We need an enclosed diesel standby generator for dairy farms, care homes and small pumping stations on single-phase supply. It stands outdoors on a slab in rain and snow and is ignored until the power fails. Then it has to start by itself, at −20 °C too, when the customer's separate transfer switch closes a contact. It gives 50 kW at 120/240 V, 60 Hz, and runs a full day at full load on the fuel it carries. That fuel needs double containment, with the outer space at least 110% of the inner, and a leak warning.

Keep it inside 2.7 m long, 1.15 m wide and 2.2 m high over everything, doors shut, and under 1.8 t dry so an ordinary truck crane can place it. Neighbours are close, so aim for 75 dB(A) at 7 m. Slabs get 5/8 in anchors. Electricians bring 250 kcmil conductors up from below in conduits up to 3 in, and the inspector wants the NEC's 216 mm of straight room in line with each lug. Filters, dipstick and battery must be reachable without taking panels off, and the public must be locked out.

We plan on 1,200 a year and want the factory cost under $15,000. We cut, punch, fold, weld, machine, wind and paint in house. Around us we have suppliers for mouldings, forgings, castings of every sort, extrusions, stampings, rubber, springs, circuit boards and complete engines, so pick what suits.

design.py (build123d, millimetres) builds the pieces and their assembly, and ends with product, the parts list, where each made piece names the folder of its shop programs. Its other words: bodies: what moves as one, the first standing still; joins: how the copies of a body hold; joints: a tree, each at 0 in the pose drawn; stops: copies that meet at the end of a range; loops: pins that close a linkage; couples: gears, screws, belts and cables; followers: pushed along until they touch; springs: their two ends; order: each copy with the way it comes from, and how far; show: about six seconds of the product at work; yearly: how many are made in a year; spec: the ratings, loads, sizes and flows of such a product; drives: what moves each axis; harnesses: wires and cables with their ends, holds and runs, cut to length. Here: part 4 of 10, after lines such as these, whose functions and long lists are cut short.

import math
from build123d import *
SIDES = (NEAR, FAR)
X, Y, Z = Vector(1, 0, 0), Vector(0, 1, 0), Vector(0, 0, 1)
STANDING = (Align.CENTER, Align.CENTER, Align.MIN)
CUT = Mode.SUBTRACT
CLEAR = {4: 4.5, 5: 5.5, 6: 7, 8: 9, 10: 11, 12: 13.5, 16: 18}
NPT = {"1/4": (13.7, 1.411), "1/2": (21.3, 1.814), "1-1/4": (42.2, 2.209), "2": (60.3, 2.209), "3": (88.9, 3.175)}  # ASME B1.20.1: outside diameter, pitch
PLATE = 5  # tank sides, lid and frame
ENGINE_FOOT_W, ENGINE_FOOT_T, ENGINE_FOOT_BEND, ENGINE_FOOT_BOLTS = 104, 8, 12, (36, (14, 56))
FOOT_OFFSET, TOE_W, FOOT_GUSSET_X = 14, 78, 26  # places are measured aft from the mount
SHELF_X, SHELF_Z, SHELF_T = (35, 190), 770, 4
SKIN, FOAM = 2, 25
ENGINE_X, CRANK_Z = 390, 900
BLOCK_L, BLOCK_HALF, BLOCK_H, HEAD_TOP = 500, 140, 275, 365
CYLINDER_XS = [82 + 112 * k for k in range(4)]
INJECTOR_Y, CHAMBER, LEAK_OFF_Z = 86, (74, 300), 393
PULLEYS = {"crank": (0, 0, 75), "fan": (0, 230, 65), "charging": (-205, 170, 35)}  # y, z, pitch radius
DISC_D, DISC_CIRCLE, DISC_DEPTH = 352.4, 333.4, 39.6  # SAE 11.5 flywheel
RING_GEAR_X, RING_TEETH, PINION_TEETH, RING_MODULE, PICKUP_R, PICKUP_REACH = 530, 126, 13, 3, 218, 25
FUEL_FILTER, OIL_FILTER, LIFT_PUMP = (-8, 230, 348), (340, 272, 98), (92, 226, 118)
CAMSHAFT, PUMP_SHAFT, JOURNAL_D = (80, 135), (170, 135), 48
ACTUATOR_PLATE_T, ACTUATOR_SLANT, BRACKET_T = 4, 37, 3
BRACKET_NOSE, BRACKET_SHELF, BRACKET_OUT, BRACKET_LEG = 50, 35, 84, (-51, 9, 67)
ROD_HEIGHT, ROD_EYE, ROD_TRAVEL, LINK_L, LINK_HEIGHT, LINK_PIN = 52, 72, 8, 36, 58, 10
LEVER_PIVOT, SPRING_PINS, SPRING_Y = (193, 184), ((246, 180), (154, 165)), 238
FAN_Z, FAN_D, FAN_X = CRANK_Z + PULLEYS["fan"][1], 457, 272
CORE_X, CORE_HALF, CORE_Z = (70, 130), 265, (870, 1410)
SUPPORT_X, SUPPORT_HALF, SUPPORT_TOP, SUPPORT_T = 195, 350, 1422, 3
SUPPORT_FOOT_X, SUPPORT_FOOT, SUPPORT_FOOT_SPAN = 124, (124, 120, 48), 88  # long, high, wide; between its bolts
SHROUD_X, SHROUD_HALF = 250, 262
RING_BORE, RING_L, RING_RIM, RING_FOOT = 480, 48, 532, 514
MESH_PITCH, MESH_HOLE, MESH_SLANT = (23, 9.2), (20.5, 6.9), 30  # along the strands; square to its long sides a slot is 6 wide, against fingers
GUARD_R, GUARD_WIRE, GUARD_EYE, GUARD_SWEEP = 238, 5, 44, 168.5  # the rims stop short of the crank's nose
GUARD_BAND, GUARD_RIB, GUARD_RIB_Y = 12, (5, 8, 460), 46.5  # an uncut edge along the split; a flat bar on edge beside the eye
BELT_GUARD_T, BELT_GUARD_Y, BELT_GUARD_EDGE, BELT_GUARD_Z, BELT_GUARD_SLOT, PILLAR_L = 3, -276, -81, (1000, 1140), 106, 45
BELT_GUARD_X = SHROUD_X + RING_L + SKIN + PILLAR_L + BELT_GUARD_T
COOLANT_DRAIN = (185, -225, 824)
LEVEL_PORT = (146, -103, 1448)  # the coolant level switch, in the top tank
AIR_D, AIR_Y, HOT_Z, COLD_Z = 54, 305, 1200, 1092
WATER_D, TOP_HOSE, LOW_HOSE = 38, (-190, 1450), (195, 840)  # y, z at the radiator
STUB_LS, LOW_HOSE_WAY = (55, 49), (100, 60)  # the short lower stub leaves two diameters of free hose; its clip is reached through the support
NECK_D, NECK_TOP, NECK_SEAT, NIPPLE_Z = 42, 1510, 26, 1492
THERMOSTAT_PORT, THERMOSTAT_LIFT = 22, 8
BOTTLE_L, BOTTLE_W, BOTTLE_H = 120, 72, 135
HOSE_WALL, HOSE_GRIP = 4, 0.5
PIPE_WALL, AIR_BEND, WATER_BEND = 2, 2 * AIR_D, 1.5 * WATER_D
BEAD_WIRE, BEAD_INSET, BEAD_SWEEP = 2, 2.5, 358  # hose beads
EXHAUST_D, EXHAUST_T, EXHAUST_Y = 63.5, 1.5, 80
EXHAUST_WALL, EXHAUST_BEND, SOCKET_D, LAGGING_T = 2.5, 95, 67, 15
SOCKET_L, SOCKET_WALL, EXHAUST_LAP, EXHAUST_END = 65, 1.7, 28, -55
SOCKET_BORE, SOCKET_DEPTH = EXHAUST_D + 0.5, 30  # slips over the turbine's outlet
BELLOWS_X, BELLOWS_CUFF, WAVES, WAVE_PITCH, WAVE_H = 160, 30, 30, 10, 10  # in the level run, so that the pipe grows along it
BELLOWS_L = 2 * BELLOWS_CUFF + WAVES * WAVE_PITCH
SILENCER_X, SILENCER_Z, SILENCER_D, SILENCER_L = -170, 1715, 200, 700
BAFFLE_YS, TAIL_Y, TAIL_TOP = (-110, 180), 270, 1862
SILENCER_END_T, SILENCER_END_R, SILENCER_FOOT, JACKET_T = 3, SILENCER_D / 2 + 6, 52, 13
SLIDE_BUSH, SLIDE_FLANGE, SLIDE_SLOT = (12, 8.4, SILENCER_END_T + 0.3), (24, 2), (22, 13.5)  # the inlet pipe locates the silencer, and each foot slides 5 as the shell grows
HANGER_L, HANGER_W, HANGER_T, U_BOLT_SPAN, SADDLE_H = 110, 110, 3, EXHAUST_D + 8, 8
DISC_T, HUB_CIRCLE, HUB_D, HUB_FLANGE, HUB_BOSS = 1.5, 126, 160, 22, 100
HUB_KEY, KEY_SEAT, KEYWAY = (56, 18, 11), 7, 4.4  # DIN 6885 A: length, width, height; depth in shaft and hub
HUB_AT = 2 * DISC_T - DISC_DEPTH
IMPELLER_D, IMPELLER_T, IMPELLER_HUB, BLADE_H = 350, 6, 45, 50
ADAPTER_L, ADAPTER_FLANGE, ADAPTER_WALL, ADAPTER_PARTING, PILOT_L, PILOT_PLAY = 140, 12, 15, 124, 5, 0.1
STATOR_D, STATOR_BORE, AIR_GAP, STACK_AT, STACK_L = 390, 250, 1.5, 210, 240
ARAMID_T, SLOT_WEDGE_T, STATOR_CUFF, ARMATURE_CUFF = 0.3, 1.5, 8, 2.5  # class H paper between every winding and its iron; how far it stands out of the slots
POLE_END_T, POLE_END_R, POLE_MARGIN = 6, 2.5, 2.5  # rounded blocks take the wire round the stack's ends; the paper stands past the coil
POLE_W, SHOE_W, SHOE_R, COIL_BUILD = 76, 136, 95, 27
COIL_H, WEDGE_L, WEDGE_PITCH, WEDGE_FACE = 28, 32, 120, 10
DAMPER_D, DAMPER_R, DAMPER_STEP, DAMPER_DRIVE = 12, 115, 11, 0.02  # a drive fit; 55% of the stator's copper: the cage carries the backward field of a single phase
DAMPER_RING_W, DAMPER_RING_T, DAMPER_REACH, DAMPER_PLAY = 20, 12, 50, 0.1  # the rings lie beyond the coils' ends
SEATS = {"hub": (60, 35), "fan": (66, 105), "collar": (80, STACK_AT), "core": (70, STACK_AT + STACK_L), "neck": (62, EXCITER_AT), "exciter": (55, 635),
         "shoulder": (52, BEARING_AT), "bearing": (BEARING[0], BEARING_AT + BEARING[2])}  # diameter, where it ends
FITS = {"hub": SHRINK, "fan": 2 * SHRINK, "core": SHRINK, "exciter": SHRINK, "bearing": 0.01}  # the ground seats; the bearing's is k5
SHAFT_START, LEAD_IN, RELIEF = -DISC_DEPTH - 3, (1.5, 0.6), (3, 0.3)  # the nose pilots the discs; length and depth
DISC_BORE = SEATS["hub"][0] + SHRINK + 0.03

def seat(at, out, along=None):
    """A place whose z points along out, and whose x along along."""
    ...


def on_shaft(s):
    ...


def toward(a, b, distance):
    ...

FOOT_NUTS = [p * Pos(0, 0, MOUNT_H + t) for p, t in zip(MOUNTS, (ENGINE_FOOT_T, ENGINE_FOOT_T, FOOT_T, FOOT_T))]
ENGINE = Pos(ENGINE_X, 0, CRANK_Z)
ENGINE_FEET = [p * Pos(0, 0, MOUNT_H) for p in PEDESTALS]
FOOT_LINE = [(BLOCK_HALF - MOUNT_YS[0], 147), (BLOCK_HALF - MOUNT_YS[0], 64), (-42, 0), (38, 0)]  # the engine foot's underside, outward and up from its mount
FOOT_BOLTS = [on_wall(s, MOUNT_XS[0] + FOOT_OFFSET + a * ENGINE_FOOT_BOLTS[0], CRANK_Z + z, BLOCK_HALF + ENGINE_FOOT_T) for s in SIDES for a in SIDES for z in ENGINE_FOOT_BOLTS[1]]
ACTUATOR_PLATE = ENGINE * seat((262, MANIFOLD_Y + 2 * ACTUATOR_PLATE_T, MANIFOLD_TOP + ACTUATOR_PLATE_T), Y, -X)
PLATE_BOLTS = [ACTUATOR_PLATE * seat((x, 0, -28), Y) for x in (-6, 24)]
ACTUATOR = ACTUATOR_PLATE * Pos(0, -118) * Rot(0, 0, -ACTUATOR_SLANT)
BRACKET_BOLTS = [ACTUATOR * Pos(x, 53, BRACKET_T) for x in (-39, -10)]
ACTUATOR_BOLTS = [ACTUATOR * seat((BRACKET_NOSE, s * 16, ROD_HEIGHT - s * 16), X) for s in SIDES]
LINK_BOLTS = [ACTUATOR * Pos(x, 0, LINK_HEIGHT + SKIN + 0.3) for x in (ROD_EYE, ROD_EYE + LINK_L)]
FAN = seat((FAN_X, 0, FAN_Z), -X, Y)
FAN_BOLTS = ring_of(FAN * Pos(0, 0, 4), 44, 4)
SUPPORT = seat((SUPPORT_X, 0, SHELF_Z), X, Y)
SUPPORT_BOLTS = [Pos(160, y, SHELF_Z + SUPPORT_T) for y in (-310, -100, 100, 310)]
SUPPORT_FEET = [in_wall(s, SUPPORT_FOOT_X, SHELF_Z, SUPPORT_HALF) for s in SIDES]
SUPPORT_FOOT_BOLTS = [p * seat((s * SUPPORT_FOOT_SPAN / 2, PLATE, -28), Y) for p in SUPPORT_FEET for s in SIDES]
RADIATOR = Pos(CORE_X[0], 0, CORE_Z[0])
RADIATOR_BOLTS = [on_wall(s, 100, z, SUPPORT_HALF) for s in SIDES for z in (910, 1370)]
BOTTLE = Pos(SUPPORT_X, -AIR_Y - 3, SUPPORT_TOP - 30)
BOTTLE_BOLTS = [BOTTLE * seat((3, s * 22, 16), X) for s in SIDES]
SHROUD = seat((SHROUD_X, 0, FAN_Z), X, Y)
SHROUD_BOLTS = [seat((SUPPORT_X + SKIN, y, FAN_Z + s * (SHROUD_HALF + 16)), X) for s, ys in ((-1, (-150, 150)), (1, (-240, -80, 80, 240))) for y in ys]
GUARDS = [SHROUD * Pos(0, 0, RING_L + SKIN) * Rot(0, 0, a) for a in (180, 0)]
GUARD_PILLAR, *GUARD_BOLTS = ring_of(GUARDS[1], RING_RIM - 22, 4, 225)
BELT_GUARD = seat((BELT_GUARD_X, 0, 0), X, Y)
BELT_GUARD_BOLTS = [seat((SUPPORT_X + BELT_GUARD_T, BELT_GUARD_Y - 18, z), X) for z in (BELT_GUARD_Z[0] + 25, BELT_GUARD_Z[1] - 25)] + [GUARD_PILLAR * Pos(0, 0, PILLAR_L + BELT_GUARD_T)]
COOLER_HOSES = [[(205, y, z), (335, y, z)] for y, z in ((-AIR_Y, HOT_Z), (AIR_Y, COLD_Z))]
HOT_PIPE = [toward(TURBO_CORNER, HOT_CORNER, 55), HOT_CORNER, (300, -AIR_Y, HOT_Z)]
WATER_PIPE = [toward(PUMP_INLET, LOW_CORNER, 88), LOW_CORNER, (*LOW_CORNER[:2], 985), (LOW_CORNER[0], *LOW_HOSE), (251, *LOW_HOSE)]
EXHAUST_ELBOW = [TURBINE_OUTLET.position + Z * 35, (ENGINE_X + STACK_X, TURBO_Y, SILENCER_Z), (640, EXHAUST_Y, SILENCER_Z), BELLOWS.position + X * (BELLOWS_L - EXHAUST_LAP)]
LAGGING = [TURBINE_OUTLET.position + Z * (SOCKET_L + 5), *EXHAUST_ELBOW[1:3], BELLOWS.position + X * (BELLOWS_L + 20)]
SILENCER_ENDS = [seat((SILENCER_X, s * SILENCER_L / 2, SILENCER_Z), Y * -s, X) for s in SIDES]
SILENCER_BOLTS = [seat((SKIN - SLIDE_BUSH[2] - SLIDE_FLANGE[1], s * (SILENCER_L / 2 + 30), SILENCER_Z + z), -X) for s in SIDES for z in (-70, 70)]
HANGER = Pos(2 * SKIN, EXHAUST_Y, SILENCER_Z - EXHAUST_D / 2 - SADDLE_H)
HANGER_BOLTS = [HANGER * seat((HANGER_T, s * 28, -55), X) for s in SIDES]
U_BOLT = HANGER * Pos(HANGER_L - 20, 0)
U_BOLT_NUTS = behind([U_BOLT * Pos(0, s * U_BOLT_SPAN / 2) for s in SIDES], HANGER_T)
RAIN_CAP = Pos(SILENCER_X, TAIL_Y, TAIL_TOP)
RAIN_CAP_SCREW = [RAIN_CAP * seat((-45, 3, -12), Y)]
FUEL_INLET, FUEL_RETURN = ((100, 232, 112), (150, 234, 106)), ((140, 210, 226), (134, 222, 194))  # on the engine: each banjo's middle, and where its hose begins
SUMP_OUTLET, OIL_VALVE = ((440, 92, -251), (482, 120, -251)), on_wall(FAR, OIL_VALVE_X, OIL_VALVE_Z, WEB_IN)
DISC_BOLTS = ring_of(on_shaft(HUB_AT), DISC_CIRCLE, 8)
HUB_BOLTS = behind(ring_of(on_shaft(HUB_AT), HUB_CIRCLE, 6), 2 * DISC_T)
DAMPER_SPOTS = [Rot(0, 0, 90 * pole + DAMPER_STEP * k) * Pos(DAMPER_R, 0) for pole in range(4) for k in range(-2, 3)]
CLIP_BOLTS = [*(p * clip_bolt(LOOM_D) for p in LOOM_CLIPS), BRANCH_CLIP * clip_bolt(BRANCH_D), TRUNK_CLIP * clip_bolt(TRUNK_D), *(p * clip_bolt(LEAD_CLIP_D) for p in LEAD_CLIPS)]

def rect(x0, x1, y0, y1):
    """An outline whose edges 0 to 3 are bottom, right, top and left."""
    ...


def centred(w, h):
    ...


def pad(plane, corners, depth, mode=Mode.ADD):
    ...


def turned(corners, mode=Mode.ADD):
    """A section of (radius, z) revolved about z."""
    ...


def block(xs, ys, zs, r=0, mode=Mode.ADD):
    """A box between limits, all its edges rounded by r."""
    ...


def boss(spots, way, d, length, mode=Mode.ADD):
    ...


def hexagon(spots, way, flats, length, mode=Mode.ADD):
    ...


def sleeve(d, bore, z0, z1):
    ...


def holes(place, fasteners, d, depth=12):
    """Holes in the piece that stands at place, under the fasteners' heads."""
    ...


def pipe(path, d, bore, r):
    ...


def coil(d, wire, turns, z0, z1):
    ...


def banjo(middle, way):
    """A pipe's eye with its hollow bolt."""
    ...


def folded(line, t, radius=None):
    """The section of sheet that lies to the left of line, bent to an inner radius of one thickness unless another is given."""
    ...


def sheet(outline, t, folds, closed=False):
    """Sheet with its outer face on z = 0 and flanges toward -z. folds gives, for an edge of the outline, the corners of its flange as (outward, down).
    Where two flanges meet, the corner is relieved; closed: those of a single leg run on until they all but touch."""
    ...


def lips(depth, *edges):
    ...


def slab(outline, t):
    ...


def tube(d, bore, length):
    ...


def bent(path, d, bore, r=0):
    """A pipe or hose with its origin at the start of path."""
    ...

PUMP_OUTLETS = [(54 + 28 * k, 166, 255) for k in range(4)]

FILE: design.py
def make_thermostat_seat():  # with its bridge and the pin that the wax pushes against
    r, port = WATER_D / 2 - 3, THERMOSTAT_PORT / 2
    with BuildPart() as part:
        sleeve(2 * r, THERMOSTAT_PORT, 0, 1.5)
        pad(Plane.XZ.offset(-2), [(-r + 1, 1), (-port - 2, 1), (-3, 11), (3, 11), (port + 2, 1), (r - 1, 1), (4, 13), (-4, 13)], 4)
        turned([(0, -16), (3, -16), (3, -14), (1.5, -14), (1.5, 12), (0, 12)])
    return part.part


def make_thermostat_valve():  # a wax capsule that opens from 82 degrees
    r, neck = THERMOSTAT_PORT / 2 + 1, THERMOSTAT_LIFT - 14
    with BuildPart() as part:
        turned([(1.55, 0), (r, 0), (r, -1.5), (6, -1.5), (6, -22, 2), (0, -22), (0, -17), (3.05, -17), (3.05, neck), (1.55, neck)])
    return part.part


def spring_pin(spot, y):
    boss([(spot[0], y, spot[1])], Y, 6, SPRING_Y + 2 - y)
    boss([(spot[0], SPRING_Y + 2, spot[1])], Y, 9, 3)


def link_post(place, height):
    """Carries one end of the governor's link on a shoulder."""
    with Locations(place):
        boss([(0, 0, -SKIN - 0.3)], -Z, 14, height)
        boss([(0, 0, 0)], -Z, LINK_PIN, 3)
        boss([(0, 0, 0)], -Z, 6, 12, CUT)


def make_injection_pump():
    with BuildPart() as part:
        boss([(0, *PUMP_SHAFT)], X, 84, 32)
        for y, z in ((203, 104), (206, 166)):  # ears and nuts of its flange
            boss([(0, y, z)], X, 20, 18)
            hexagon([(18, y, z)], X, 12, 7)
        block((30, 160), (134, 200), (108, 236), 8)
        block((45, 125), (200, 203), (180, 228), 1)  # side cover
        hexagon([(x, 203, 188) for x in (55, 115)], Y, 9, 3)
        hexagon([(x, y, z - 19) for x, y, z in PUMP_OUTLETS], Z, 19, 19)
        boss([Vector(FUEL_RETURN[0]) - Y * 6], -Y, 18, 12)
        block((150, 205), (130, 216), (100, 184), 26)  # flyweights, governor and its end cover
        block((184, 244), (134, 218), (102, 198), 8)
        boss([(244, 176, 136)], X, 64, 22)
        fillet(part.faces().sort_by(Axis.X)[-1].edges(), 8)
        for y, z in ((208, 112), (208, 150), (144, 112), (144, 150)):
            boss([(240, y, z)], X, 13, 20)
            hexagon([(260, y, z)], X, 8, 5)
        hexagon([(244, 186, 178)], X, 14, 42)  # cap over the speed screw
        block((164, 198), (140, 186), (180, 252), 4)  # boost compensator
        hexagon([(181, 166, 252)], Z, 22, 6)
        block((162, 200), (138, 188), (232, 238), 1)
        hexagon([(x, 186, 224) for x in (171, 191)], Y, 8, 3)
        boss([(218, 218, 129)], Y, 26, 4)
        boss([(218, 222, 129)], -Y, 15, 3, CUT)
        boss([(SPRING_PINS[0][0] - 14, 218, SPRING_PINS[0][1])], Y, 12, 7)
        boss([(LEVER_PIVOT[0], 218, LEVER_PIVOT[1])], -Y, 10.1, 26, CUT)
        boss([(LEVER_PIVOT[0], 198.1, LEVER_PIVOT[1])], -Y, 14.2, 6.2, CUT)
        boss([(0, *PUMP_SHAFT)], X, 25.1, 151, CUT)
        boss([(0, *PUMP_SHAFT)], X, 40.1, 15, CUT)
    return part.part


def make_pump_oil_pipe():
    top = (126, 206, 152)
    with BuildPart() as part:
        pipe([top, (134, 206, 96), (148, 160, 50), (148, BLOCK_HALF, 50)], 5, 0, 12)
        banjo(top, Y)
    return part.part


def make_lift_pump():
    """Worked by the injection pump's shaft."""
    with BuildPart() as part:
        block((-26, 22), (-26, 24), (0, 44), 7)
        boss([(-6, 20, 24)], Y, 32, 8)
    return part.part


def make_hand_primer():
    with BuildPart() as part:
        hexagon([(0, 0, 0)], Z, 18, 8)
        turned([(0, 8), (9.5, 8), (9.5, 56), (14, 56), (14, 63, 2), (0, 64)])
    return part.part


def make_plunger_plug():
    with BuildPart() as part:
        Cylinder(14, 2, align=STANDING)
        hexagon([(0, 0, 2)], Z, 23, 6)
    return part.part


def hose_banjo(middle, hose_end, way, union=0):
    with BuildPart() as part:
        banjo(middle, way)
        barb = Vector(hose_end) - Vector(middle)
        boss([middle], barb, 10, barb.length + 20)
        if union:
            hexagon([toward(hose_end, middle, 1)], -barb, 15, union)
        boss([middle], barb, 7, barb.length + 20, CUT)
        boss([middle], -way, 8, 6, CUT)
    return part.part


def make_inlet_banjo():
    return hose_banjo(*FUEL_INLET, -Z)


def make_return_banjo():
    return hose_banjo(*FUEL_RETURN, Y, union=13)


def make_sump_banjo():
    return hose_banjo(*SUMP_OUTLET, -Z)


def fuel_pipe(path, first, last):
    with BuildPart() as part:
        pipe(path, 8, 0, 14)
        banjo(path[0], first)
        banjo(path[-1], last)
    return part.part

def make_filter_feed_pipe():
    return fuel_pipe([(78, 222, 168), (46, 222, 168), (38, 192, 284), (-50, 188, 284), (-46, 204, 384), (*FUEL_FILTER[:2], 384)], Z, Z)


def make_gallery_pipe():
    return fuel_pipe([(-58, 230, 367), (-58, 230, 268), (22, 205, 268), (24, 180, 216)], -X, -X)


def make_pipe_clamp():
    """Steadies the filter's two pipes on each other."""
    place = seat((-53, 213, 331), X * 7 + Y * 2, Z)
    with BuildPart() as part:
        pad(Plane(place).offset(-5.5), [(*c, 3) for c in centred(16, 50)], 11)
        hexagon([(place * Pos(0, 0, -10)).position], Plane(place).z_dir, 10, 20)
        add([make_filter_feed_pipe(), make_gallery_pipe()], mode=CUT)
    return part.part


def make_speed_lever():
    """Locked at rated speed; it anchors the return spring."""
    x = LEVER_PIVOT[0] + 3
    with BuildPart() as part:
        pad(Plane.XZ.offset(-228), [(x - 6, 172), (268, 172, 7), (x, 220, 6)], 3)
        pad(Plane.YZ.offset(x - 6), folded([(225, 174), (225, 138), (252, 130), (252, 103)], 3), 13)
        boss([(x + 0.5, 252, 103)], Y, 13, 3)
        boss([(x + 0.5, 252, 103)], Y, 5, 3, CUT)
        hexagon([(x + 5, 228, 208), (x, 228, LEVER_PIVOT[1] + 2)], Y, 8, 3)
        spring_pin(SPRING_PINS[0], 228)
    return part.part


def make_governor_lever():
    x, z = LEVER_PIVOT
    with BuildPart() as part:
        boss([(x, 192, z)], Y, 10, 30)
        boss([(x, 192, z)], Y, 14, 6)
        pad(Plane.XZ.offset(-223), [(150, 157, 6), (206, 176, 9), (184, 212, 20), (172, 258, 12), (152, 262, 5), (152, 248, 4), (162, 242, 6), (170, 186, 6), (145, 170, 6)], 3)
        boss([(170, 220, 238)], Y, 5, 3, CUT)
        spring_pin(SPRING_PINS[1], 223)
        link_post(ENGINE.inverse() * LINK_BOLTS[1], 14)
    return part.part


def make_governor_spring():
    """Pulls the lever to no fuel; its eyes lie round the two pins."""
    span = math.dist(*SPRING_PINS)
    with BuildPart() as part:
        coil(11, 1.4, 18, 12, span - 12)
        for eye, way in ((1.3, Z), (span - 1.3, -Z)):
            with Locations(seat((0, 0, eye), X)):
                Torus(5, 0.7)
            pipe([Z * eye + way * 5, Z * eye + way * 10.9, Z * eye + way * 10.9 + X * 5.2], 1.3, 0, 2)
    return part.part


def make_injection_pipes():
    with BuildPart() as part:
        for k, ((x, y, z), to) in enumerate(zip(PUMP_OUTLETS, CYLINDER_XS)):
            level = 292 - 8 * k
            pipe([(x, y, z), (x, y, level), (to, y, level), (to, 113, level), (to, 113, 418), (to, INJECTOR_Y, 418), (to, INJECTOR_Y, LEAK_OFF_Z + 14)], 6, 0, 9)
        block((188, 200), (162, 172), (263, 281))  # clamp
    return part.part


def make_injector():
    neck = LEAK_OFF_Z - HEAD_TOP
    with BuildPart() as part:
        boss([(0, 0, -56)], Z, 14, 56 + neck + 4)
        hexagon([(0, 0, 0)], Z, 21, neck - 4)
        hexagon([(0, 0, neck + 4)], Z, 17, 10)
    return part.part


def make_leak_off_pipe():
    collars = [(x, INJECTOR_Y, LEAK_OFF_Z - 4) for x in CYLINDER_XS]
    with BuildPart() as part:
        pipe([(CYLINDER_XS[-1], INJECTOR_Y, LEAK_OFF_Z), (50, INJECTOR_Y, LEAK_OFF_Z), (16, 116, 372), (16, 216, 372)], 5, 0, 12)
        boss(collars, Z, 22, 8)
        boss(collars, Z, 14, 8, CUT)
    return part.part


def make_fuel_filter_head():
    with BuildPart() as part:
        turned([(0, 0), (36, 0), (36, 8, 2), (27, 8), (23, 22, 10), (11, 24), (11, 30), (0, 30)])
        pad(Plane.YZ.offset(-44), [(-10.5, 4), (10.5, 4), (10.5, 29, 10), (-10.5, 29, 10)], 36)
        boss([(31, 0, 4)], Z, 18, 22)
        block((20, 72), (-36, 8), (4, 14), 3)
        hexagon([(58, -22, 14)], Z, 14, 8)
        hexagon([(31, 0, 26)], Z, 14, 7)  # bleed screw
    return part.part


def make_fuel_filter():
    with BuildPart() as part:
        turned([(8, 0), (35, 0), (35, -5), (33.5, -5), (33.5, -72, 8), (0, -72), (0, -62), (8, -62)])
        turned(rect(27, 31, -62, 0), CUT)  # round the element
        with Locations((0, 0, -64)):
            with PolarLocations(34.7, 14):
                Box(4, 16, 18, mode=CUT)
    return part.part


def make_oil_filter_head():
    with BuildPart() as part:
        block((280, 366), (BLOCK_HALF, 150), (24, 90))
        block((294, 350), (146, 300), (48, 90), 8)
        boss([OIL_FILTER], -Z, 76, 9)
        for x, y in ((291, 266), (355, 290)):
            boss([(x, 146, z) for z in (36, 77)], Y, 20, y - 146)
            hexagon([(x, y, z) for z in (36, 77)], Y, 14, 9)
        hexagon([(306, 296, 68)], Y, 20, 14)  # relief valve
        pipe([(345, 276, 58), (420, 276, 58), (420, 200, 30), (420, BLOCK_HALF, 30)], 22, 0, 30)
        holes(ENGINE, CLIP_BOLTS[4:5], 6, 18)
    return part.part


def make_oil_filter():
    with BuildPart() as part:
        turned([(10, 0), (40, 0), (40, 6), (38.5, 6), (38.5, 142, 12), (0, 145), (0, 130), (10, 130)])
        turned(rect(32, 37, 0, 130), CUT)  # round the element
    return part.part


def make_oil_pressure_sender():
    with BuildPart() as part:
        hexagon([(0, 0, 0)], Z, 17, 12)
        turned([(0, 0), (7, 0), (7, 18), (23, 18), (23, 23), (21, 23), (21, 48, 6), (5, 50), (5, 56), (2, 56), (2, 64), (0, 64)])
        hexagon([(0, 0, 48)], Z, 16, 6)
    return part.part


# ---------------------------------------------------------------- engine fittings

def make_engine_foot_far():
    knee, heel = (Vector(0, *p) for p in FOOT_LINE[1:3])
    slope, length = Plane(knee, X, X.cross(heel - knee)), (heel - knee).length
    front, back = (FOOT_OFFSET + s * ENGINE_FOOT_W / 2 for s in SIDES)
    with BuildPart() as part:
        pad(Plane.YZ.offset(front), folded(FOOT_LINE, ENGINE_FOOT_T, ENGINE_FOOT_BEND), ENGINE_FOOT_W)
        pad(slope, [(back, 16), (back, 2 * length), (front + TOE_W, 2 * length), (front + TOE_W, length - 8)], length, CUT)
        pad(slope, [(*c, 5) for c in rect(front + 14, front + 34, 28, 68)], ENGINE_FOOT_T, CUT)  # window, clear of the bend
        holes(ENGINE_FEET[1], FOOT_BOLTS, CLEAR[10])
        holes(ENGINE_FEET[1], FOOT_NUTS, CLEAR[12])
    return part.part


def make_engine_foot_near():
    with BuildPart() as part:
        mirror(make_engine_foot_far(), Plane.YZ)
    return part.part


def make_engine_foot_gusset():
    _, heel, knee, (back, top) = folded(FOOT_LINE, ENGINE_FOOT_T, ENGINE_FOOT_BEND)[4:]
    return slab([(back, top - 16), knee, heel, (30, ENGINE_FOOT_T), (30, 26, 8), (back + 10, top - 16)], ENGINE_FOOT_T)


def make_actuator_plate():
    """Hangs from the top of the intake manifold."""
    with BuildPart() as part:
        sheet([(-29, -168), (37, -168), (37, 0), (-41, 0), (-41, -156)], ACTUATOR_PLATE_T, lips(56, 2))
        holes(ACTUATOR_PLATE, PLATE_BOLTS + CLIP_BOLTS[:1], CLEAR[6])
        holes(ACTUATOR_PLATE, BRACKET_BOLTS, 6)
    return part.part


def make_actuator_bracket():
    """A shelf over the actuator, with a leg folded up against the plate and a nose folded down."""
    t, (start, stop, top), under, inner = BRACKET_T, BRACKET_LEG, BRACKET_SHELF - BRACKET_T, 2 * ROD_HEIGHT - BRACKET_OUT
    fold = BRACKET_NOSE - 2 * t
    with BuildPart() as part:
        pad(Plane.XZ.offset(-BRACKET_SHELF), [(start, 2 * t), (stop, 2 * t), (stop, inner, 3), (fold, inner), (fold, BRACKET_OUT), (-6, BRACKET_OUT), (start, inner)], t)
        pad(Plane.YZ.offset(start), folded([(under, 3 * t), (under, 0), (top, 0)], t), stop - start)
        pad(Plane.XY.offset(inner), folded([(BRACKET_NOSE, -30), (BRACKET_NOSE, BRACKET_SHELF), (fold - t, BRACKET_SHELF)], t), BRACKET_OUT - inner)
        boss([(BRACKET_NOSE, 0, ROD_HEIGHT)], -X, 22, t, CUT)
        holes(ACTUATOR, BRACKET_BOLTS + ACTUATOR_BOLTS, CLEAR[6])
    return part.part


def make_bracket_gusset():
    return slab([(5, 0), (BRACKET_LEG[2] - BRACKET_SHELF - 2, 0), (BRACKET_LEG[2] - BRACKET_SHELF - 2, 5), (5, 70), (0, 70), (0, 5)], BRACKET_T)


def make_bracket_strap():
    """Ties the bracket's nose back to its shelf."""
    return slab([(-4, BRACKET_SHELF), (-4, BRACKET_SHELF - 6), (BRACKET_NOSE - 6, -30), (BRACKET_NOSE, -30), (BRACKET_NOSE, 0), (22, BRACKET_SHELF)], BRACKET_T)


def make_governor_actuator():
    face, across = BRACKET_NOSE - BRACKET_T, Plane((0, 0, ROD_HEIGHT), Y, X)
    with BuildPart() as part:
        pad(across.offset(-71), [(*c, 13) for c in centred(38, 38)], 55)
        pad(across.offset(-69), [(*c, 1.5) for c in centred(41, 12)], 53)  # rib along its cap
        pad(across.offset(-16), [(*c, 6) for c in centred(58, 58)], 12)
        hexagon([(-16, s * 22, ROD_HEIGHT - s * 22) for s in SIDES], -X, 8, 4)
        boss([(-4, 0, ROD_HEIGHT)], X, 48, face)
        pad(across.offset(face - 10), [(*c, 7) for c in centred(50, 50)], 10)
        boss([(-ROD_TRAVEL, 0, ROD_HEIGHT)], X, 20.1, 30 + ROD_TRAVEL, CUT)
        boss([(30, 0, ROD_HEIGHT)], X, 8.1, face, CUT)
        holes(ACTUATOR, ACTUATOR_BOLTS, 6)
    return part.part


def make_actuator_rod():
    with BuildPart() as part:
        boss([(0, 0, ROD_HEIGHT)], X, 20, 30)
        boss([(0, 0, ROD_HEIGHT)], X, 8, ROD_EYE)
        link_post(ACTUATOR.inverse() * LINK_BOLTS[0], 11)
    return part.part


def make_governor_link():
    with BuildPart() as part:
        with BuildSketch():
            SlotCenterToCenter(LINK_L, 17)
            with GridLocations(LINK_L, 0, 2, 1):
                Circle(LINK_PIN / 2 + 0.15, mode=CUT)
        extrude(amount=SKIN)
    return part.part


def make_speed_pickup():  # counts the ring gear's teeth
    with BuildPart() as part:
        boss([(0, 0, -PICKUP_REACH)], Z, 16, PICKUP_REACH + 30)
        hexagon([(0, 0, 0)], Z, 22, 6)
        block((-10, 10), (-7.5, 7.5), (30, 50), 1.5)  # Deutsch DT socket
        block((-8.1, 8.1), (-5.6, 5.6), (35.5, 50), mode=CUT)
    return part.part


def make_air_cleaner():
    with BuildPart() as part:
        turned([(32, -28), (35, -28), (35, 4), (102, 4), (102, 14), (100, 14), (100, 255, 8), (0, 255), (0, 251), (96, 251), (96, 12), (32, 12)])
        with PolarLocations(78, 12):  # air inlets
            Cylinder(11, 40, mode=CUT)
        with Locations((0, 0, 12)):  # the element's pleats
            with PolarLocations(52, 24):
                Box(24, 2, 239, align=STANDING)
    return part.part


def hose_bead(pipe_d):
    """A ring of wire, welded round the pipe's end; the hose and its clip cannot slide over it."""
    with BuildPart() as part:
        with BuildSketch(Plane.XZ):
            with Locations(((pipe_d + BEAD_WIRE) / 2, 0)):
                Circle(BEAD_WIRE / 2)
        revolve(revolution_arc=BEAD_SWEEP)
    return part.part


def make_air_bead():
    return hose_bead(AIR_D)


def make_water_bead():
    return hose_bead(WATER_D)


def make_charge_pipe():
    return bent(HOT_PIPE, AIR_D, AIR_D - 2 * PIPE_WALL, AIR_BEND)


def make_water_pipe():
    return bent(WATER_PIPE, WATER_D, WATER_D - 2 * PIPE_WALL, WATER_BEND)


def hose(path, bore, r=0, wall=HOSE_WALL):
    return bent(path, bore + 2 * wall, bore - HOSE_GRIP, r)


def hose_clip(d, width=12, band=0.8):
    with BuildPart() as part:
        sleeve(d + 2 * band, d, -width / 2, width / 2)
        worm = (d / 2 + 0.3 * width + 0.3, 0.6 * width, 0)
        boss([worm], -Y, 0.6 * width, 1.2 * width)
        hexagon([worm], Y, 0.5 * width, 0.3 * width)
    return part.part


# ---------------------------------------------------------------- cooling

def make_fan():
    """It turns clockwise as seen from the radiator; the leading edges lie on the engine's side, so it pushes."""
    with BuildPart(mode=Mode.PRIVATE) as blade:
        for r, chord, pitch in ((62, 56, 42), (FAN_D / 2 - 6, 104, 22)):
            with BuildSketch(Plane.YZ.offset(r)):
                with Locations((0, 8)):
                    Rectangle(chord, 3.5, rotation=pitch)
        loft()
    with BuildPart() as part:
        turned([(0, 0), (60, 0), (60, -16), (74, -16), (74, 28), (60, 28), (60, 4), (0, 4)])
        with PolarLocations(0, 7):
            add(blade.part)
        holes(FAN, FAN_BOLTS, CLEAR[8])
    return part.part


def make_radiator():
    deep, high = CORE_X[1] - CORE_X[0], CORE_Z[1] - CORE_Z[0]
    with BuildPart() as part:
        block((-51, deep), (-CORE_HALF - 12, CORE_HALF + 12), (-12, high + 12))  # with its duct collar
        block((-51, 0), (-CORE_HALF, CORE_HALF), (0, high), mode=CUT)
        block((deep - 2, deep), (SUPPORT_T - SUPPORT_HALF, SUPPORT_HALF - SUPPORT_T), (SHELF_Z + 1 - CORE_Z[0], high + 9))  # blanks the support, so that no air goes round the core
        for zs in ((-60, 0), (high, high + 72)):
            block((-6, deep + 6), (-CORE_HALF - 18, CORE_HALF + 18), zs, 9)
        with Locations(*[(deep / 2, y, high + 44) for y in (-250, *range(-130, 260, 54))]):  # swages of the top tank
            Box(deep + 16, 14, 48)
        for p in RADIATOR_BOLTS:
            s, z = math.copysign(1, p.position.Y), p.position.Z - CORE_Z[0]
            block((10, deep - 10), (s * (CORE_HALF + 10), s * (SUPPORT_HALF - SUPPORT_T)), (z - 15, z + 15))
        stubs = [(deep - 10, y, z - CORE_Z[0]) for y, z in (TOP_HOSE, LOW_HOSE)]
        for stub, length in zip(stubs, STUB_LS):
            boss([stub], X, WATER_D, length)
        drain = Vector(COOLANT_DRAIN) - RADIATOR.position
        boss([drain], -X, 20, 55)
        probe = Vector(LEVEL_PORT) - RADIATOR.position
        boss([probe], -X, 30, 14)
        neck, nipple = (deep / 2, 0, NECK_TOP - CORE_Z[0]), (deep / 2, 0, NIPPLE_Z - CORE_Z[0])
        boss([neck], -Z, NECK_D, 30)
        boss([nipple], -Y, 10, 50)
        boss([neck], -Z, NECK_D - 8, NECK_SEAT, CUT)
        boss([neck], -Z, 24, 34, CUT)
        boss([nipple], -Y, 7, 50, CUT)
        for zs in ((-56, -6), (high + 6, high + 68)):
            block((-2, deep + 2), (-CORE_HALF - 12, CORE_HALF + 12), zs, mode=CUT)
        for stub, length in zip(stubs, STUB_LS):
            boss([stub], X, WATER_D - 4, length, CUT)
        boss([drain], -X, NPT["1/4"][0], 55, CUT)
        boss([probe], -X, NPT["1/2"][0], 14, CUT)
        holes(RADIATOR, RADIATOR_BOLTS, 8, 24)
        with Locations((deep / 2, 0, high / 2)):  # air ways between the tubes
            with GridLocations(0, 12, 1, 44):
                Box(deep, 7, high, mode=CUT)
            with GridLocations(0, 12, 1, 43):
                Box(deep - 6, 3, high + 14, mode=CUT)
    return part.part


def make_radiator_cap():
    with BuildPart() as part:
        turned([(0, -NECK_SEAT), (15, -NECK_SEAT), (15, 3 - NECK_SEAT), (6, 3 - NECK_SEAT), (6, 0), (NECK_D / 2, 0), (NECK_D / 2, -8), (27, -8), (27, 3, 2), (0, 5)])
        block((-36, 36), (-9, 9), (0, 3.5), 1.5)
    return part.part


def make_coolant_plug():
    with BuildPart() as part:
        boss([(0, 0, -10)], Z, NPT["1/4"][0], 24)
        hexagon([(0, 0, 14)], Z, 14, 7)
        block((-14, 14), (-2, 2), (19, 33), 1.5)
    return part.part


def make_coolant_switch():  # closed while its float is lifted, so that a broken wire also stops the set
    with BuildPart() as part:
        turned([(0, -65), (8.5, -65), (8.5, -25), (4, -25), (4, -12), (NPT["1/2"][0] / 2, -12), (NPT["1/2"][0] / 2, 3), (6, 3), (6, 20), (0, 20)])
        hexagon([(0, 0, 3)], Z, 24, 8)
    return part.part


def make_overflow_bottle():
    half = BOTTLE_W / 2
    with BuildPart() as part:
        block((0, BOTTLE_L), (-half, half), (-BOTTLE_H, 0), 8)
        block((0, 3), (-half + 3, half - 3), (-20, 26))
        boss([(80, 0, -2)], Z, 40, 16)
        boss([(80, 0, 14)], Z, 10, 24)
        block((3, BOTTLE_L - 3), (3 - half, half - 3), (3 - BOTTLE_H, -3), 5, CUT)
        boss([(80, 0, -3)], Z, 7, 41, CUT)
        boss([(94, 0, -3)], Z, 2, 17, CUT)
        holes(BOTTLE, BOTTLE_BOLTS, CLEAR[6])
    return part.part


def make_charge_cooler():  # between fan and radiator
    x0, x1, low, high = CORE_X[1] - CORE_X[0], SUPPORT_X - CORE_X[0] - 10, 110, 410
    with BuildPart() as part:
        block((x0 + 8, x1 - 2), (-CORE_HALF - 10, CORE_HALF + 10), (low + 8, high - 8))
        for s in SIDES:
            block((x0, x1), (s * CORE_HALF, s * 342), (low, high), 6)
        stubs = [(x1 - 30, y, z - CORE_Z[0]) for (_, y, z), _ in COOLER_HOSES]
        boss(stubs, X, AIR_D, 80)
        boss(stubs, X, AIR_D - 5, 80, CUT)
        with Locations(*[((x0 + x1) / 2, 0, low + 24 + 18 * k) for k in range(15)]):
            Box(x1 - x0, 2 * CORE_HALF - 4, 10, mode=CUT)
        with Locations(*[((x0 + x1) / 2 + 3, 0, low + 33 + 18 * k) for k in range(14)]):
            Box(x1 - x0 - 14, 2 * CORE_HALF + 10, 6, mode=CUT)
        for s in SIDES:
            block((x0 + 3, x1 - 3), (s * (CORE_HALF + 3), s * 339), (low + 3, high - 3), mode=CUT)
    return part.part


def make_radiator_support():
    with BuildPart() as part:
        sheet(rect(-SUPPORT_HALF, SUPPORT_HALF, 0, SUPPORT_TOP - SHELF_Z), SUPPORT_T, lips(120, 1, 3) | lips(52, 0) | lips(56, 2))
        with BuildSketch():
            with Locations((0, FAN_Z - SHELF_Z)):
                RectangleRounded(2 * SHROUD_HALF - 16, 2 * SHROUD_HALF - 16, 20)
            with Locations(*[(y, z - SHELF_Z) for (_, y, z), _ in COOLER_HOSES]):
                Circle(AIR_D / 2 + 3)
            with Locations((LOW_HOSE[0] + 20, LOW_HOSE[1] - SHELF_Z - 2)):
                RectangleRounded(*LOW_HOSE_WAY, 20)
            with Locations((COOLANT_DRAIN[1], COOLANT_DRAIN[2] - SHELF_Z)):
                Circle(13)
        extrude(amount=-SUPPORT_T, mode=CUT)
        holes(SUPPORT, SUPPORT_BOLTS + RADIATOR_BOLTS, CLEAR[8])
        holes(SUPPORT, SHROUD_BOLTS + BOTTLE_BOLTS + BELT_GUARD_BOLTS, 6)
    return part.part


def make_support_foot():  # ties a side flange to the shelf, against nodding
    length, high, wide = SUPPORT_FOOT
    with BuildPart() as part:
        sheet([(-length / 2, 0), (length / 2, 0), (length / 2, 30), (length / 2 - 22, high), (22 - length / 2, high), (-length / 2, 30)], PLATE, lips(wide, 0))
        holes(SUPPORT_FEET[0], SUPPORT_FOOT_BOLTS, CLEAR[8])
    return part.part


def make_fan_shroud():
    depth = SHROUD_X - SUPPORT_X
    foot = [(0, depth - SKIN), (28, depth - SKIN)]
    with BuildPart() as part:
        sheet(centred(2 * SHROUD_HALF, 2 * SHROUD_HALF), SKIN, {0: foot, 2: foot} | lips(depth, 1, 3))
        Hole(RING_BORE / 2)
        block((LOW_HOSE[0] - 30, SHROUD_HALF), (-SHROUD_HALF - 28, SKIN - SHROUD_HALF), (-depth, 2 * SKIN - depth), mode=CUT)  # clears the lower hose
        holes(SHROUD, SHROUD_BOLTS, CLEAR[6])
    return part.part


def make_fan_ring():
    return tube(RING_BORE + 2 * SKIN, RING_BORE, RING_L - SKIN)


def make_ring_flange():
    with BuildPart() as part:
        sleeve(RING_RIM, RING_BORE, RING_L - SKIN, RING_L)
        holes(SHROUD, [GUARD_PILLAR, *GUARD_BOLTS], CLEAR[6])
    return part.part


def make_ring_foot():
    return tube(RING_FOOT, RING_BORE + 2 * SKIN + 1, SKIN)


def make_belt_guard():
    """Covers the belt's runs on the near side, and straddles the charging alternator's nose."""
    (low, high), (y, z, _), r = BELT_GUARD_Z, PULLEYS["charging"], BELT_GUARD_SLOT / 2
    t, z = BELT_GUARD_T, CRANK_Z + z
    reach = BELT_GUARD_X - SUPPORT_X - t
    with BuildPart() as part:
        sheet([(BELT_GUARD_EDGE, high + 81), (BELT_GUARD_Y, high), (BELT_GUARD_Y, low), (-104, low + BELT_GUARD_Y + 104), (-104, z), (BELT_GUARD_EDGE, z)], t,
              lips(PILLAR_L - GUARD_WIRE - 1, 0, 2) | {1: [(0, reach), (30, reach)]})
        pad(Plane.XY.offset(-t), [(0, z - r), (0, z + r), (y - r, z + r, r), (y - r, z - r, r)], t, CUT)
        holes(BELT_GUARD, BELT_GUARD_BOLTS, CLEAR[6])
    return part.part


def make_guard_pillar():  # steadies the belt guard on the fan's ring
    with BuildPart() as part:
        hexagon([(0, 0, 0)], Z, 10, PILLAR_L)
        boss([(0, 0, 0)], -Z, 6, 12)
        boss([(0, 0, PILLAR_L)], -Z, 6, 12, CUT)
    return part.part


def make_fan_guard():  # one half; its mesh is cut by laser and not expanded
    slant = X.rotate(Axis.Z, -MESH_SLANT)
    spots = [slant * ((a + 0.83) * MESH_PITCH[0]) + Y * (b * MESH_PITCH[1]) for a in range(12) for b in range(-26, 31)]
    with BuildSketch(mode=Mode.PRIVATE) as meshes:
        with Locations(*[p for p in spots if p.length < GUARD_R]):
            Polygon(*[slant * a + Y * b for a, b in centred(*MESH_HOLE)], align=None)
        Circle(GUARD_R - 3, mode=Mode.INTERSECT)
        Circle(GUARD_EYE + GUARD_WIRE, mode=CUT)
        Rectangle(2 * GUARD_BAND, 2 * GUARD_R, mode=CUT)
        with Locations((GUARD_RIB_Y, 0)):
            Rectangle(GUARD_WIRE, 2 * GUARD_R, mode=CUT)
        with PolarLocations(GUARD_R / 2, 2, -45, 180):  # spokes
            Rectangle(GUARD_R, GUARD_WIRE, mode=CUT)
    with BuildPart() as part:
        with BuildSketch():
            Circle(GUARD_R + GUARD_WIRE)
            with PolarLocations(RING_RIM / 2 - 25, 2, -45, 180):  # ears
                SlotOverall(50, 22)
            Circle(GUARD_EYE, mode=CUT)
            split(bisect_by=Plane.YZ.offset(0.5))
            add([mesh for mesh in meshes.faces() if mesh.area > 30], mode=CUT)
        extrude(amount=SKIN, dir=-Z)
        holes(GUARDS[1], GUARD_BOLTS, CLEAR[6])
    return part.part


def make_guard_rim():
    with BuildPart() as part:
        with BuildSketch(Plane.XZ):
            with Locations((GUARD_R, 0)):
                Circle(GUARD_WIRE / 2)
        revolve(revolution_arc=GUARD_SWEEP)
    return part.part


def make_guard_rib():
    with BuildPart() as part:
        Box(*GUARD_RIB)
    return part.part


def make_duct_seal():  # between the radiator's collar and the front wall
    with BuildPart() as part:
        with BuildSketch():
            Rectangle(2 * CORE_HALF + 40, CORE_Z[1] - CORE_Z[0] + 40)
            Rectangle(2 * CORE_HALF, CORE_Z[1] - CORE_Z[0], mode=CUT)
        extrude(amount=20)
    return part.part


# ---------------------------------------------------------------- exhaust

def make_exhaust_bellows():
    r, R = EXHAUST_D / 2, SOCKET_D / 2
    waves = [c for z in range(BELLOWS_CUFF, BELLOWS_L - BELLOWS_CUFF, WAVE_PITCH) for c in ((R, z + 1), (r + WAVE_H, z + 2, 2), (r + WAVE_H, z + 7, 2), (R, z + 8))]
    with BuildPart() as part:
        turned([(r, 0), (R, 0), *waves, (R, BELLOWS_L), (r, BELLOWS_L)])
    return part.part


def make_bellows_lagging():  # from the front wall to the elbow's blanket, over pipe, bellows and clamps
    r, band, wave = EXHAUST_D / 2, SOCKET_D / 2 + 1, EXHAUST_D / 2 + WAVE_H
    wall, saddle, finish = 3 * SKIN - BELLOWS_X, U_BOLT.position.X - BELLOWS_X, LAGGING[-1].X - BELLOWS_X
    with BuildPart() as part:
        sleeve(2 * (wave + LAGGING_T), EXHAUST_D, wall, finish)
        turned(rect(0, band, -17, BELLOWS_L + 17), CUT)
        turned(rect(0, wave, BELLOWS_CUFF, BELLOWS_L - BELLOWS_CUFF), CUT)
        for z in (0, BELLOWS_L):  # the clamps' locks
            block((0, band + 16), (-9, 9), (z - 17, z + 17), mode=CUT)
        turned(rect(0, r + 9, saddle - 10, saddle + 10), CUT)
        block((0, r + SADDLE_H), (-U_BOLT_SPAN / 2 - 11, U_BOLT_SPAN / 2 + 11), (saddle - 10, saddle + 10), mode=CUT)
        block((r + SADDLE_H, EXHAUST_D), (-HANGER_W / 2, HANGER_W / 2), (wall, wall + HANGER_L), mode=CUT)
    return part.part


def make_exhaust_clamp():
    """A stepped band that grips both tubes of a lap joint."""
    r, R = EXHAUST_D / 2, SOCKET_D / 2
    with BuildPart() as part:
        turned([(R, -16), (R + 1, -16), (R + 1, 1), (r + 1, 1), (r + 1, 16), (r, 16), (r, 0), (R, 0)])
        block((R + 0.4, R + 16), (-8, 8), (-16, 16), 2)
    return part.part


def make_exhaust_socket():
    with BuildPart() as part:
        sleeve(SOCKET_D, SOCKET_D - 2 * SOCKET_WALL, 0, SOCKET_L)
        boss([(0, 0, 0)], Z, SOCKET_BORE, SOCKET_DEPTH, CUT)
    return part.part


def make_exhaust_elbow():
    return bent(EXHAUST_ELBOW, EXHAUST_D, EXHAUST_D - 2 * EXHAUST_WALL, EXHAUST_BEND)


def make_exhaust_pipe():
    return tube(EXHAUST_D, EXHAUST_D - 2 * EXHAUST_WALL, BELLOWS_X + EXHAUST_LAP - EXHAUST_END)


def make_exhaust_lagging():  # keeps the pipe's heat from the roof's foam and the air cleaner
    return bent(LAGGING, EXHAUST_D + 2 * LAGGING_T, EXHAUST_D, EXHAUST_BEND)


def make_exhaust_stay():  # carries the pipe on the front wall
    with BuildPart() as part:
        sheet(rect(0, HANGER_L, -HANGER_W / 2, HANGER_W / 2), HANGER_T, lips(75, 3))
        holes(HANGER, HANGER_BOLTS + U_BOLT_NUTS, CLEAR[8])
    return part.part


def u_bolt(d, span, rise):
    with BuildPart() as part:
        with BuildSketch(Plane.XY.offset(rise)):
            with Locations((0, span / 2)):
                Circle(d / 2)
        revolve(axis=Axis((0, 0, rise), X), revolution_arc=180)
        boss([(0, s * span / 2, rise) for s in SIDES], -Z, d, rise + 18)
    return part.part


def make_u_bolt():
    return u_bolt(8, U_BOLT_SPAN, EXHAUST_D / 2 + SADDLE_H)


def make_pipe_saddle():
    with BuildPart() as part:
        Box(18, U_BOLT_SPAN + 20, SADDLE_H + 14, align=STANDING)
        boss([(-9, 0, EXHAUST_D / 2 + SADDLE_H)], X, EXHAUST_D, 18, CUT)
        boss([(0, s * U_BOLT_SPAN / 2, 0) for s in SIDES], Z, CLEAR[8], 40, CUT)
    return part.part


def make_silencer_shell():
    with BuildPart() as part:
        sleeve(SILENCER_D, SILENCER_D - 2 * EXHAUST_T, -SILENCER_L / 2, SILENCER_L / 2)
        boss([(0, 0, -EXHAUST_Y)], X, SOCKET_D + 0.1, SILENCER_D, CUT)
        boss([(0, 0, -TAIL_Y)], Y, EXHAUST_D + 0.1, SILENCER_D, CUT)
    return part.part


def silencer_end_outline(reach):
    r = SILENCER_END_R
    return [(reach, -r), (reach, r), (-r, r, r), (-r, -r, r)]


def make_silencer_end():  # closes the shell and carries it on the front wall
    r, reach = SILENCER_END_R, SKIN - SILENCER_X
    with BuildPart() as part:
        sheet(rect(0, reach, -r, r), SILENCER_END_T, lips(SILENCER_FOOT, 1))
        pad(Plane.XY.offset(-SILENCER_END_T), silencer_end_outline(r), SILENCER_END_T)
        with BuildSketch(*[Plane((SILENCER_ENDS[0].inverse() * p).position, Z, X) for p in SILENCER_BOLTS[:2]]):
            SlotOverall(*SLIDE_SLOT)
        extrude(amount=2 * SILENCER_END_T, mode=CUT)
    return part.part


def make_slide_bush():  # takes the bolt's pull and leaves the foot free
    (d, bore, length), (flange, t) = SLIDE_BUSH, SLIDE_FLANGE
    with BuildPart() as part:
        sleeve(flange, bore, -t, 0)
        sleeve(d, bore, -t - length, -t)
    return part.part


def make_silencer_lagging():  # over shell and ends: keeps their heat from the hood's foam
    half = SILENCER_L / 2 + SILENCER_END_T
    with BuildPart() as part:
        Cylinder(SILENCER_D / 2 + JACKET_T, 2 * (half + JACKET_T))
        Cylinder(SILENCER_D / 2, SILENCER_L, mode=CUT)
        for z in (-half, half - SILENCER_END_T):
            pad(Plane.XY.offset(z), silencer_end_outline(SILENCER_D), SILENCER_END_T, CUT)
        boss([(0, 0, -EXHAUST_Y)], X, SOCKET_D + 4, SILENCER_D, CUT)
        boss([(0, 0, -TAIL_Y)], Y, EXHAUST_D + 4, SILENCER_D, CUT)
    return part.part


def make_silencer_baffle(ported=False):
    with BuildPart() as part:
        Cylinder(SILENCER_D / 2 - EXHAUST_T - 0.1, EXHAUST_T)
        with Locations((-45, 0), *([(45, 0)] if ported else [])):
            Hole(EXHAUST_D / 2 + 0.1)
    return part.part


def make_ported_baffle():
    return make_silencer_baffle(ported=True)


def make_transfer_tube():  # from the turning chamber back to the outlet chamber
    return tube(EXHAUST_D, EXHAUST_D - 2 * EXHAUST_T, BAFFLE_YS[1] - BAFFLE_YS[0] + 60)


def make_silencer_inlet():
    return tube(SOCKET_D, SOCKET_D - 2 * EXHAUST_T, SOCKET_L)


def make_tailpipe():
    return tube(EXHAUST_D, EXHAUST_D - 2 * EXHAUST_T, TAIL_TOP - SILENCER_Z)


def make_rain_cap_collar():
    with BuildPart() as part:
        sleeve(EXHAUST_D + 4, EXHAUST_D, -22, -3)
        for s in SIDES:
            block((33, 52), (s * 2.1, s * 4.1), (-20, 10))
        boss([(45, -4, 4)], Y, 5, 8)
        block((-54, -33), (-3, 3), (-20, -4))
        block((-54, -28), (-1, 1), (-22, -3), mode=CUT)
        holes(RAIN_CAP, RAIN_CAP_SCREW, CLEAR[5])
    return part.part


def make_rain_cap_flap():
    with BuildPart() as part:
        Cylinder(EXHAUST_D / 2 + 0.5, 1.5, align=STANDING)
        block((-10, 70), (-2, 2), (0, 9))
        boss([(45, -4, 4)], Y, 5.1, 8, CUT)
    return part.part


# ---------------------------------------------------------------- alternator

def make_drive_disc(stock=0):
    with BuildPart() as part:
        sleeve(DISC_D - PILOT_PLAY + 2 * stock, DISC_BORE - 2 * stock, 0, DISC_T)  # SAE 11.5 disc
        holes(on_shaft(-DISC_DEPTH), DISC_BOLTS, CLEAR[10])
        holes(on_shaft(-DISC_DEPTH), HUB_BOLTS, 12.5)
    return part.part

def make_drive_hub():
    r, length = SEATS["hub"][0] / 2, SEATS["hub"][1] - HUB_AT
    with BuildPart() as part:
        turned([(r, 0), (HUB_D / 2 - 1, 0), (HUB_D / 2, 1), (HUB_D / 2, HUB_FLANGE - 1), (HUB_D / 2 - 1, HUB_FLANGE), (HUB_BOSS / 2, HUB_FLANGE, 4),
                (HUB_BOSS / 2, length - 1), (HUB_BOSS / 2 - 1, length), (r + 1, length), (r, length - 1)])
        block((0, r + KEYWAY), (-HUB_KEY[1] / 2, HUB_KEY[1] / 2), (0, length), mode=CUT)
        holes(on_shaft(HUB_AT), HUB_BOLTS, 12, HUB_FLANGE + 2 * DISC_T)
    return part.part


def make_hub_key():
    with BuildPart() as part:
        with BuildSketch(Plane((SEATS["hub"][0] / 2 - KEY_SEAT, 0, 0), Z, X)):
            SlotOverall(*HUB_KEY[:2])
        extrude(amount=HUB_KEY[2])
    return part.part


def shaft_seat(name):
    """Its diameter with the fit, the end that leads in, and the end at its shoulder."""
    ends = [SHAFT_START, *(end for _, end in SEATS.values())]
    d, end = SEATS[name]
    start = ends[ends.index(end) - 1]
    return (d + FITS.get(name, 0), *((start, end) if end <= STACK_AT else (end, start)))


def make_rotor_shaft():
    with BuildPart() as part:
        for name in SEATS:
            d, tip, root = shaft_seat(name)
            way = math.copysign(1, root - tip)
            turned([(0, tip), (d / 2 - LEAD_IN[1], tip), (d / 2, tip + way * LEAD_IN[0]), (d / 2, root), (0, root)])
            if name in FITS:
                turned(rect(d / 2 - RELIEF[1], d / 2, *sorted((root, root - way * RELIEF[0]))), CUT)
        add(make_hub_key(), mode=CUT)
    return part.part


def impeller_blades():
    with BuildSketch(Plane.XY.offset(IMPELLER_T)) as roots:
        with PolarLocations(132, 12):
            SlotOverall(78, 7)
    extrude(roots.sketch, BLADE_H, taper=1.5)
    fillet([edge for edge in edges().filter_by_position(Axis.Z, IMPELLER_T - 1, IMPELLER_T + 1) if not edge.is_closed], 3)


def make_rotor_fan():
    r = SEATS["fan"][0] / 2
    with BuildPart() as part:
        turned([(r, 0), (IMPELLER_D / 2, 0), (IMPELLER_D / 2, IMPELLER_T), (r + 17, IMPELLER_T, 5), (r + 15, IMPELLER_HUB), (r + 1, IMPELLER_HUB), (r, IMPELLER_HUB - 1)])
        impeller_blades()
    return part.part


def make_rotor_core():
    with BuildPart() as part:
        with BuildSketch():
            with PolarLocations(SHOE_R / 2, 4):
                Rectangle(SHOE_R, POLE_W)
            with PolarLocations(SHOE_R + 20, 4):
                Rectangle(40, SHOE_W)
            Circle(STATOR_BORE / 2 - AIR_GAP, mode=Mode.INTERSECT)
            Circle(SEATS["core"][0] / 2, mode=CUT)
            with Locations(*DAMPER_SPOTS):
                Circle((DAMPER_D - DAMPER_DRIVE) / 2, mode=CUT)
        extrude(amount=STACK_L)
    return part.part


def make_damper_bar():
    with BuildPart() as part:
        boss([(0, 0, -DAMPER_REACH)], Z, DAMPER_D, STACK_L + 2 * DAMPER_REACH)
    return part.part


def make_damper_ring():
    """Joins the bars of all four poles."""
    d = STATOR_BORE - 2 * AIR_GAP
    with BuildPart() as part:
        sleeve(d, d - 2 * DAMPER_RING_W, 0, DAMPER_RING_T)
        with Locations(*DAMPER_SPOTS):
            Hole((DAMPER_D + DAMPER_PLAY) / 2)
    return part.part


def wedge_section():
    a, b = POLE_W / 2 + ARAMID_T + COIL_BUILD, SHOE_R - ARAMID_T
    return [(b - WEDGE_FACE, a), (b, a), (b, a + 5), (a + 5, b), (a, b), (a, b - WEDGE_FACE)]


def make_coil_wedge():
    """A strut under two pole shoes that keeps their coils from spreading; air passes on both its sides."""
    with BuildPart() as part:
        pad(Plane.XY.offset(-WEDGE_L / 2), wedge_section(), WEDGE_L)
    return part.part


def pole_coil(w, l, build, height):
    """The shoe's underside lies on z = 0."""
    eye = (w + 2 * ARAMID_T, l + 2 * POLE_END_T)
    with BuildPart() as part:
        with BuildSketch(Plane.XY.offset(ARAMID_T)):
            RectangleRounded(eye[0] + 2 * build, eye[1] + 2 * build, build + POLE_END_R)
            RectangleRounded(*eye, POLE_END_R, mode=CUT)
        extrude(amount=height)
        chamfer(part.faces().sort_by(Axis.Z)[0].inner_wires()[0].edges(), ARAMID_T)
    return part.part


def pole_liner(w, l, build, height):
    """An angle of paper on the pole's side and under its shoe."""
    length = l + 2 * (POLE_END_T - POLE_END_R)
    with BuildPart() as part:
        pad(Plane.XZ.offset(-length / 2), folded([(w / 2, height + POLE_MARGIN), (w / 2, 0), (w / 2 + ARAMID_T + build + POLE_MARGIN, 0)], ARAMID_T), length)
    return part.part


def pole_end(w, l, height):
    with BuildPart() as part:
        pad(Plane.XY, [(*c, POLE_END_R) for c in rect(-w / 2, w / 2, l / 2, l / 2 + POLE_END_T)], height + POLE_MARGIN)
    return part.part


def make_pole_liner():
    return pole_liner(POLE_W, STACK_L, COIL_BUILD, COIL_H)


def make_pole_end():
    return pole_end(POLE_W, STACK_L, COIL_H)


def make_field_coil():
    return pole_coil(POLE_W, STACK_L, COIL_BUILD, COIL_H)


def slot_outline(slot, wall=0, closure=0):
    """A slot on the x axis, anticlockwise from a lip; or the room that a liner and a wedge leave in it."""
    (top, narrow), (floor, wide) = slot
    way = math.copysign(1, floor - top)
    side = [(r, way * ((narrow + (wide - narrow) * (r - top) / (floor - top)) / 2 - wall)) for r in (top + way * closure, floor - way * wall)]
    return [(r, -y) for r, y in side] + side[::-1]
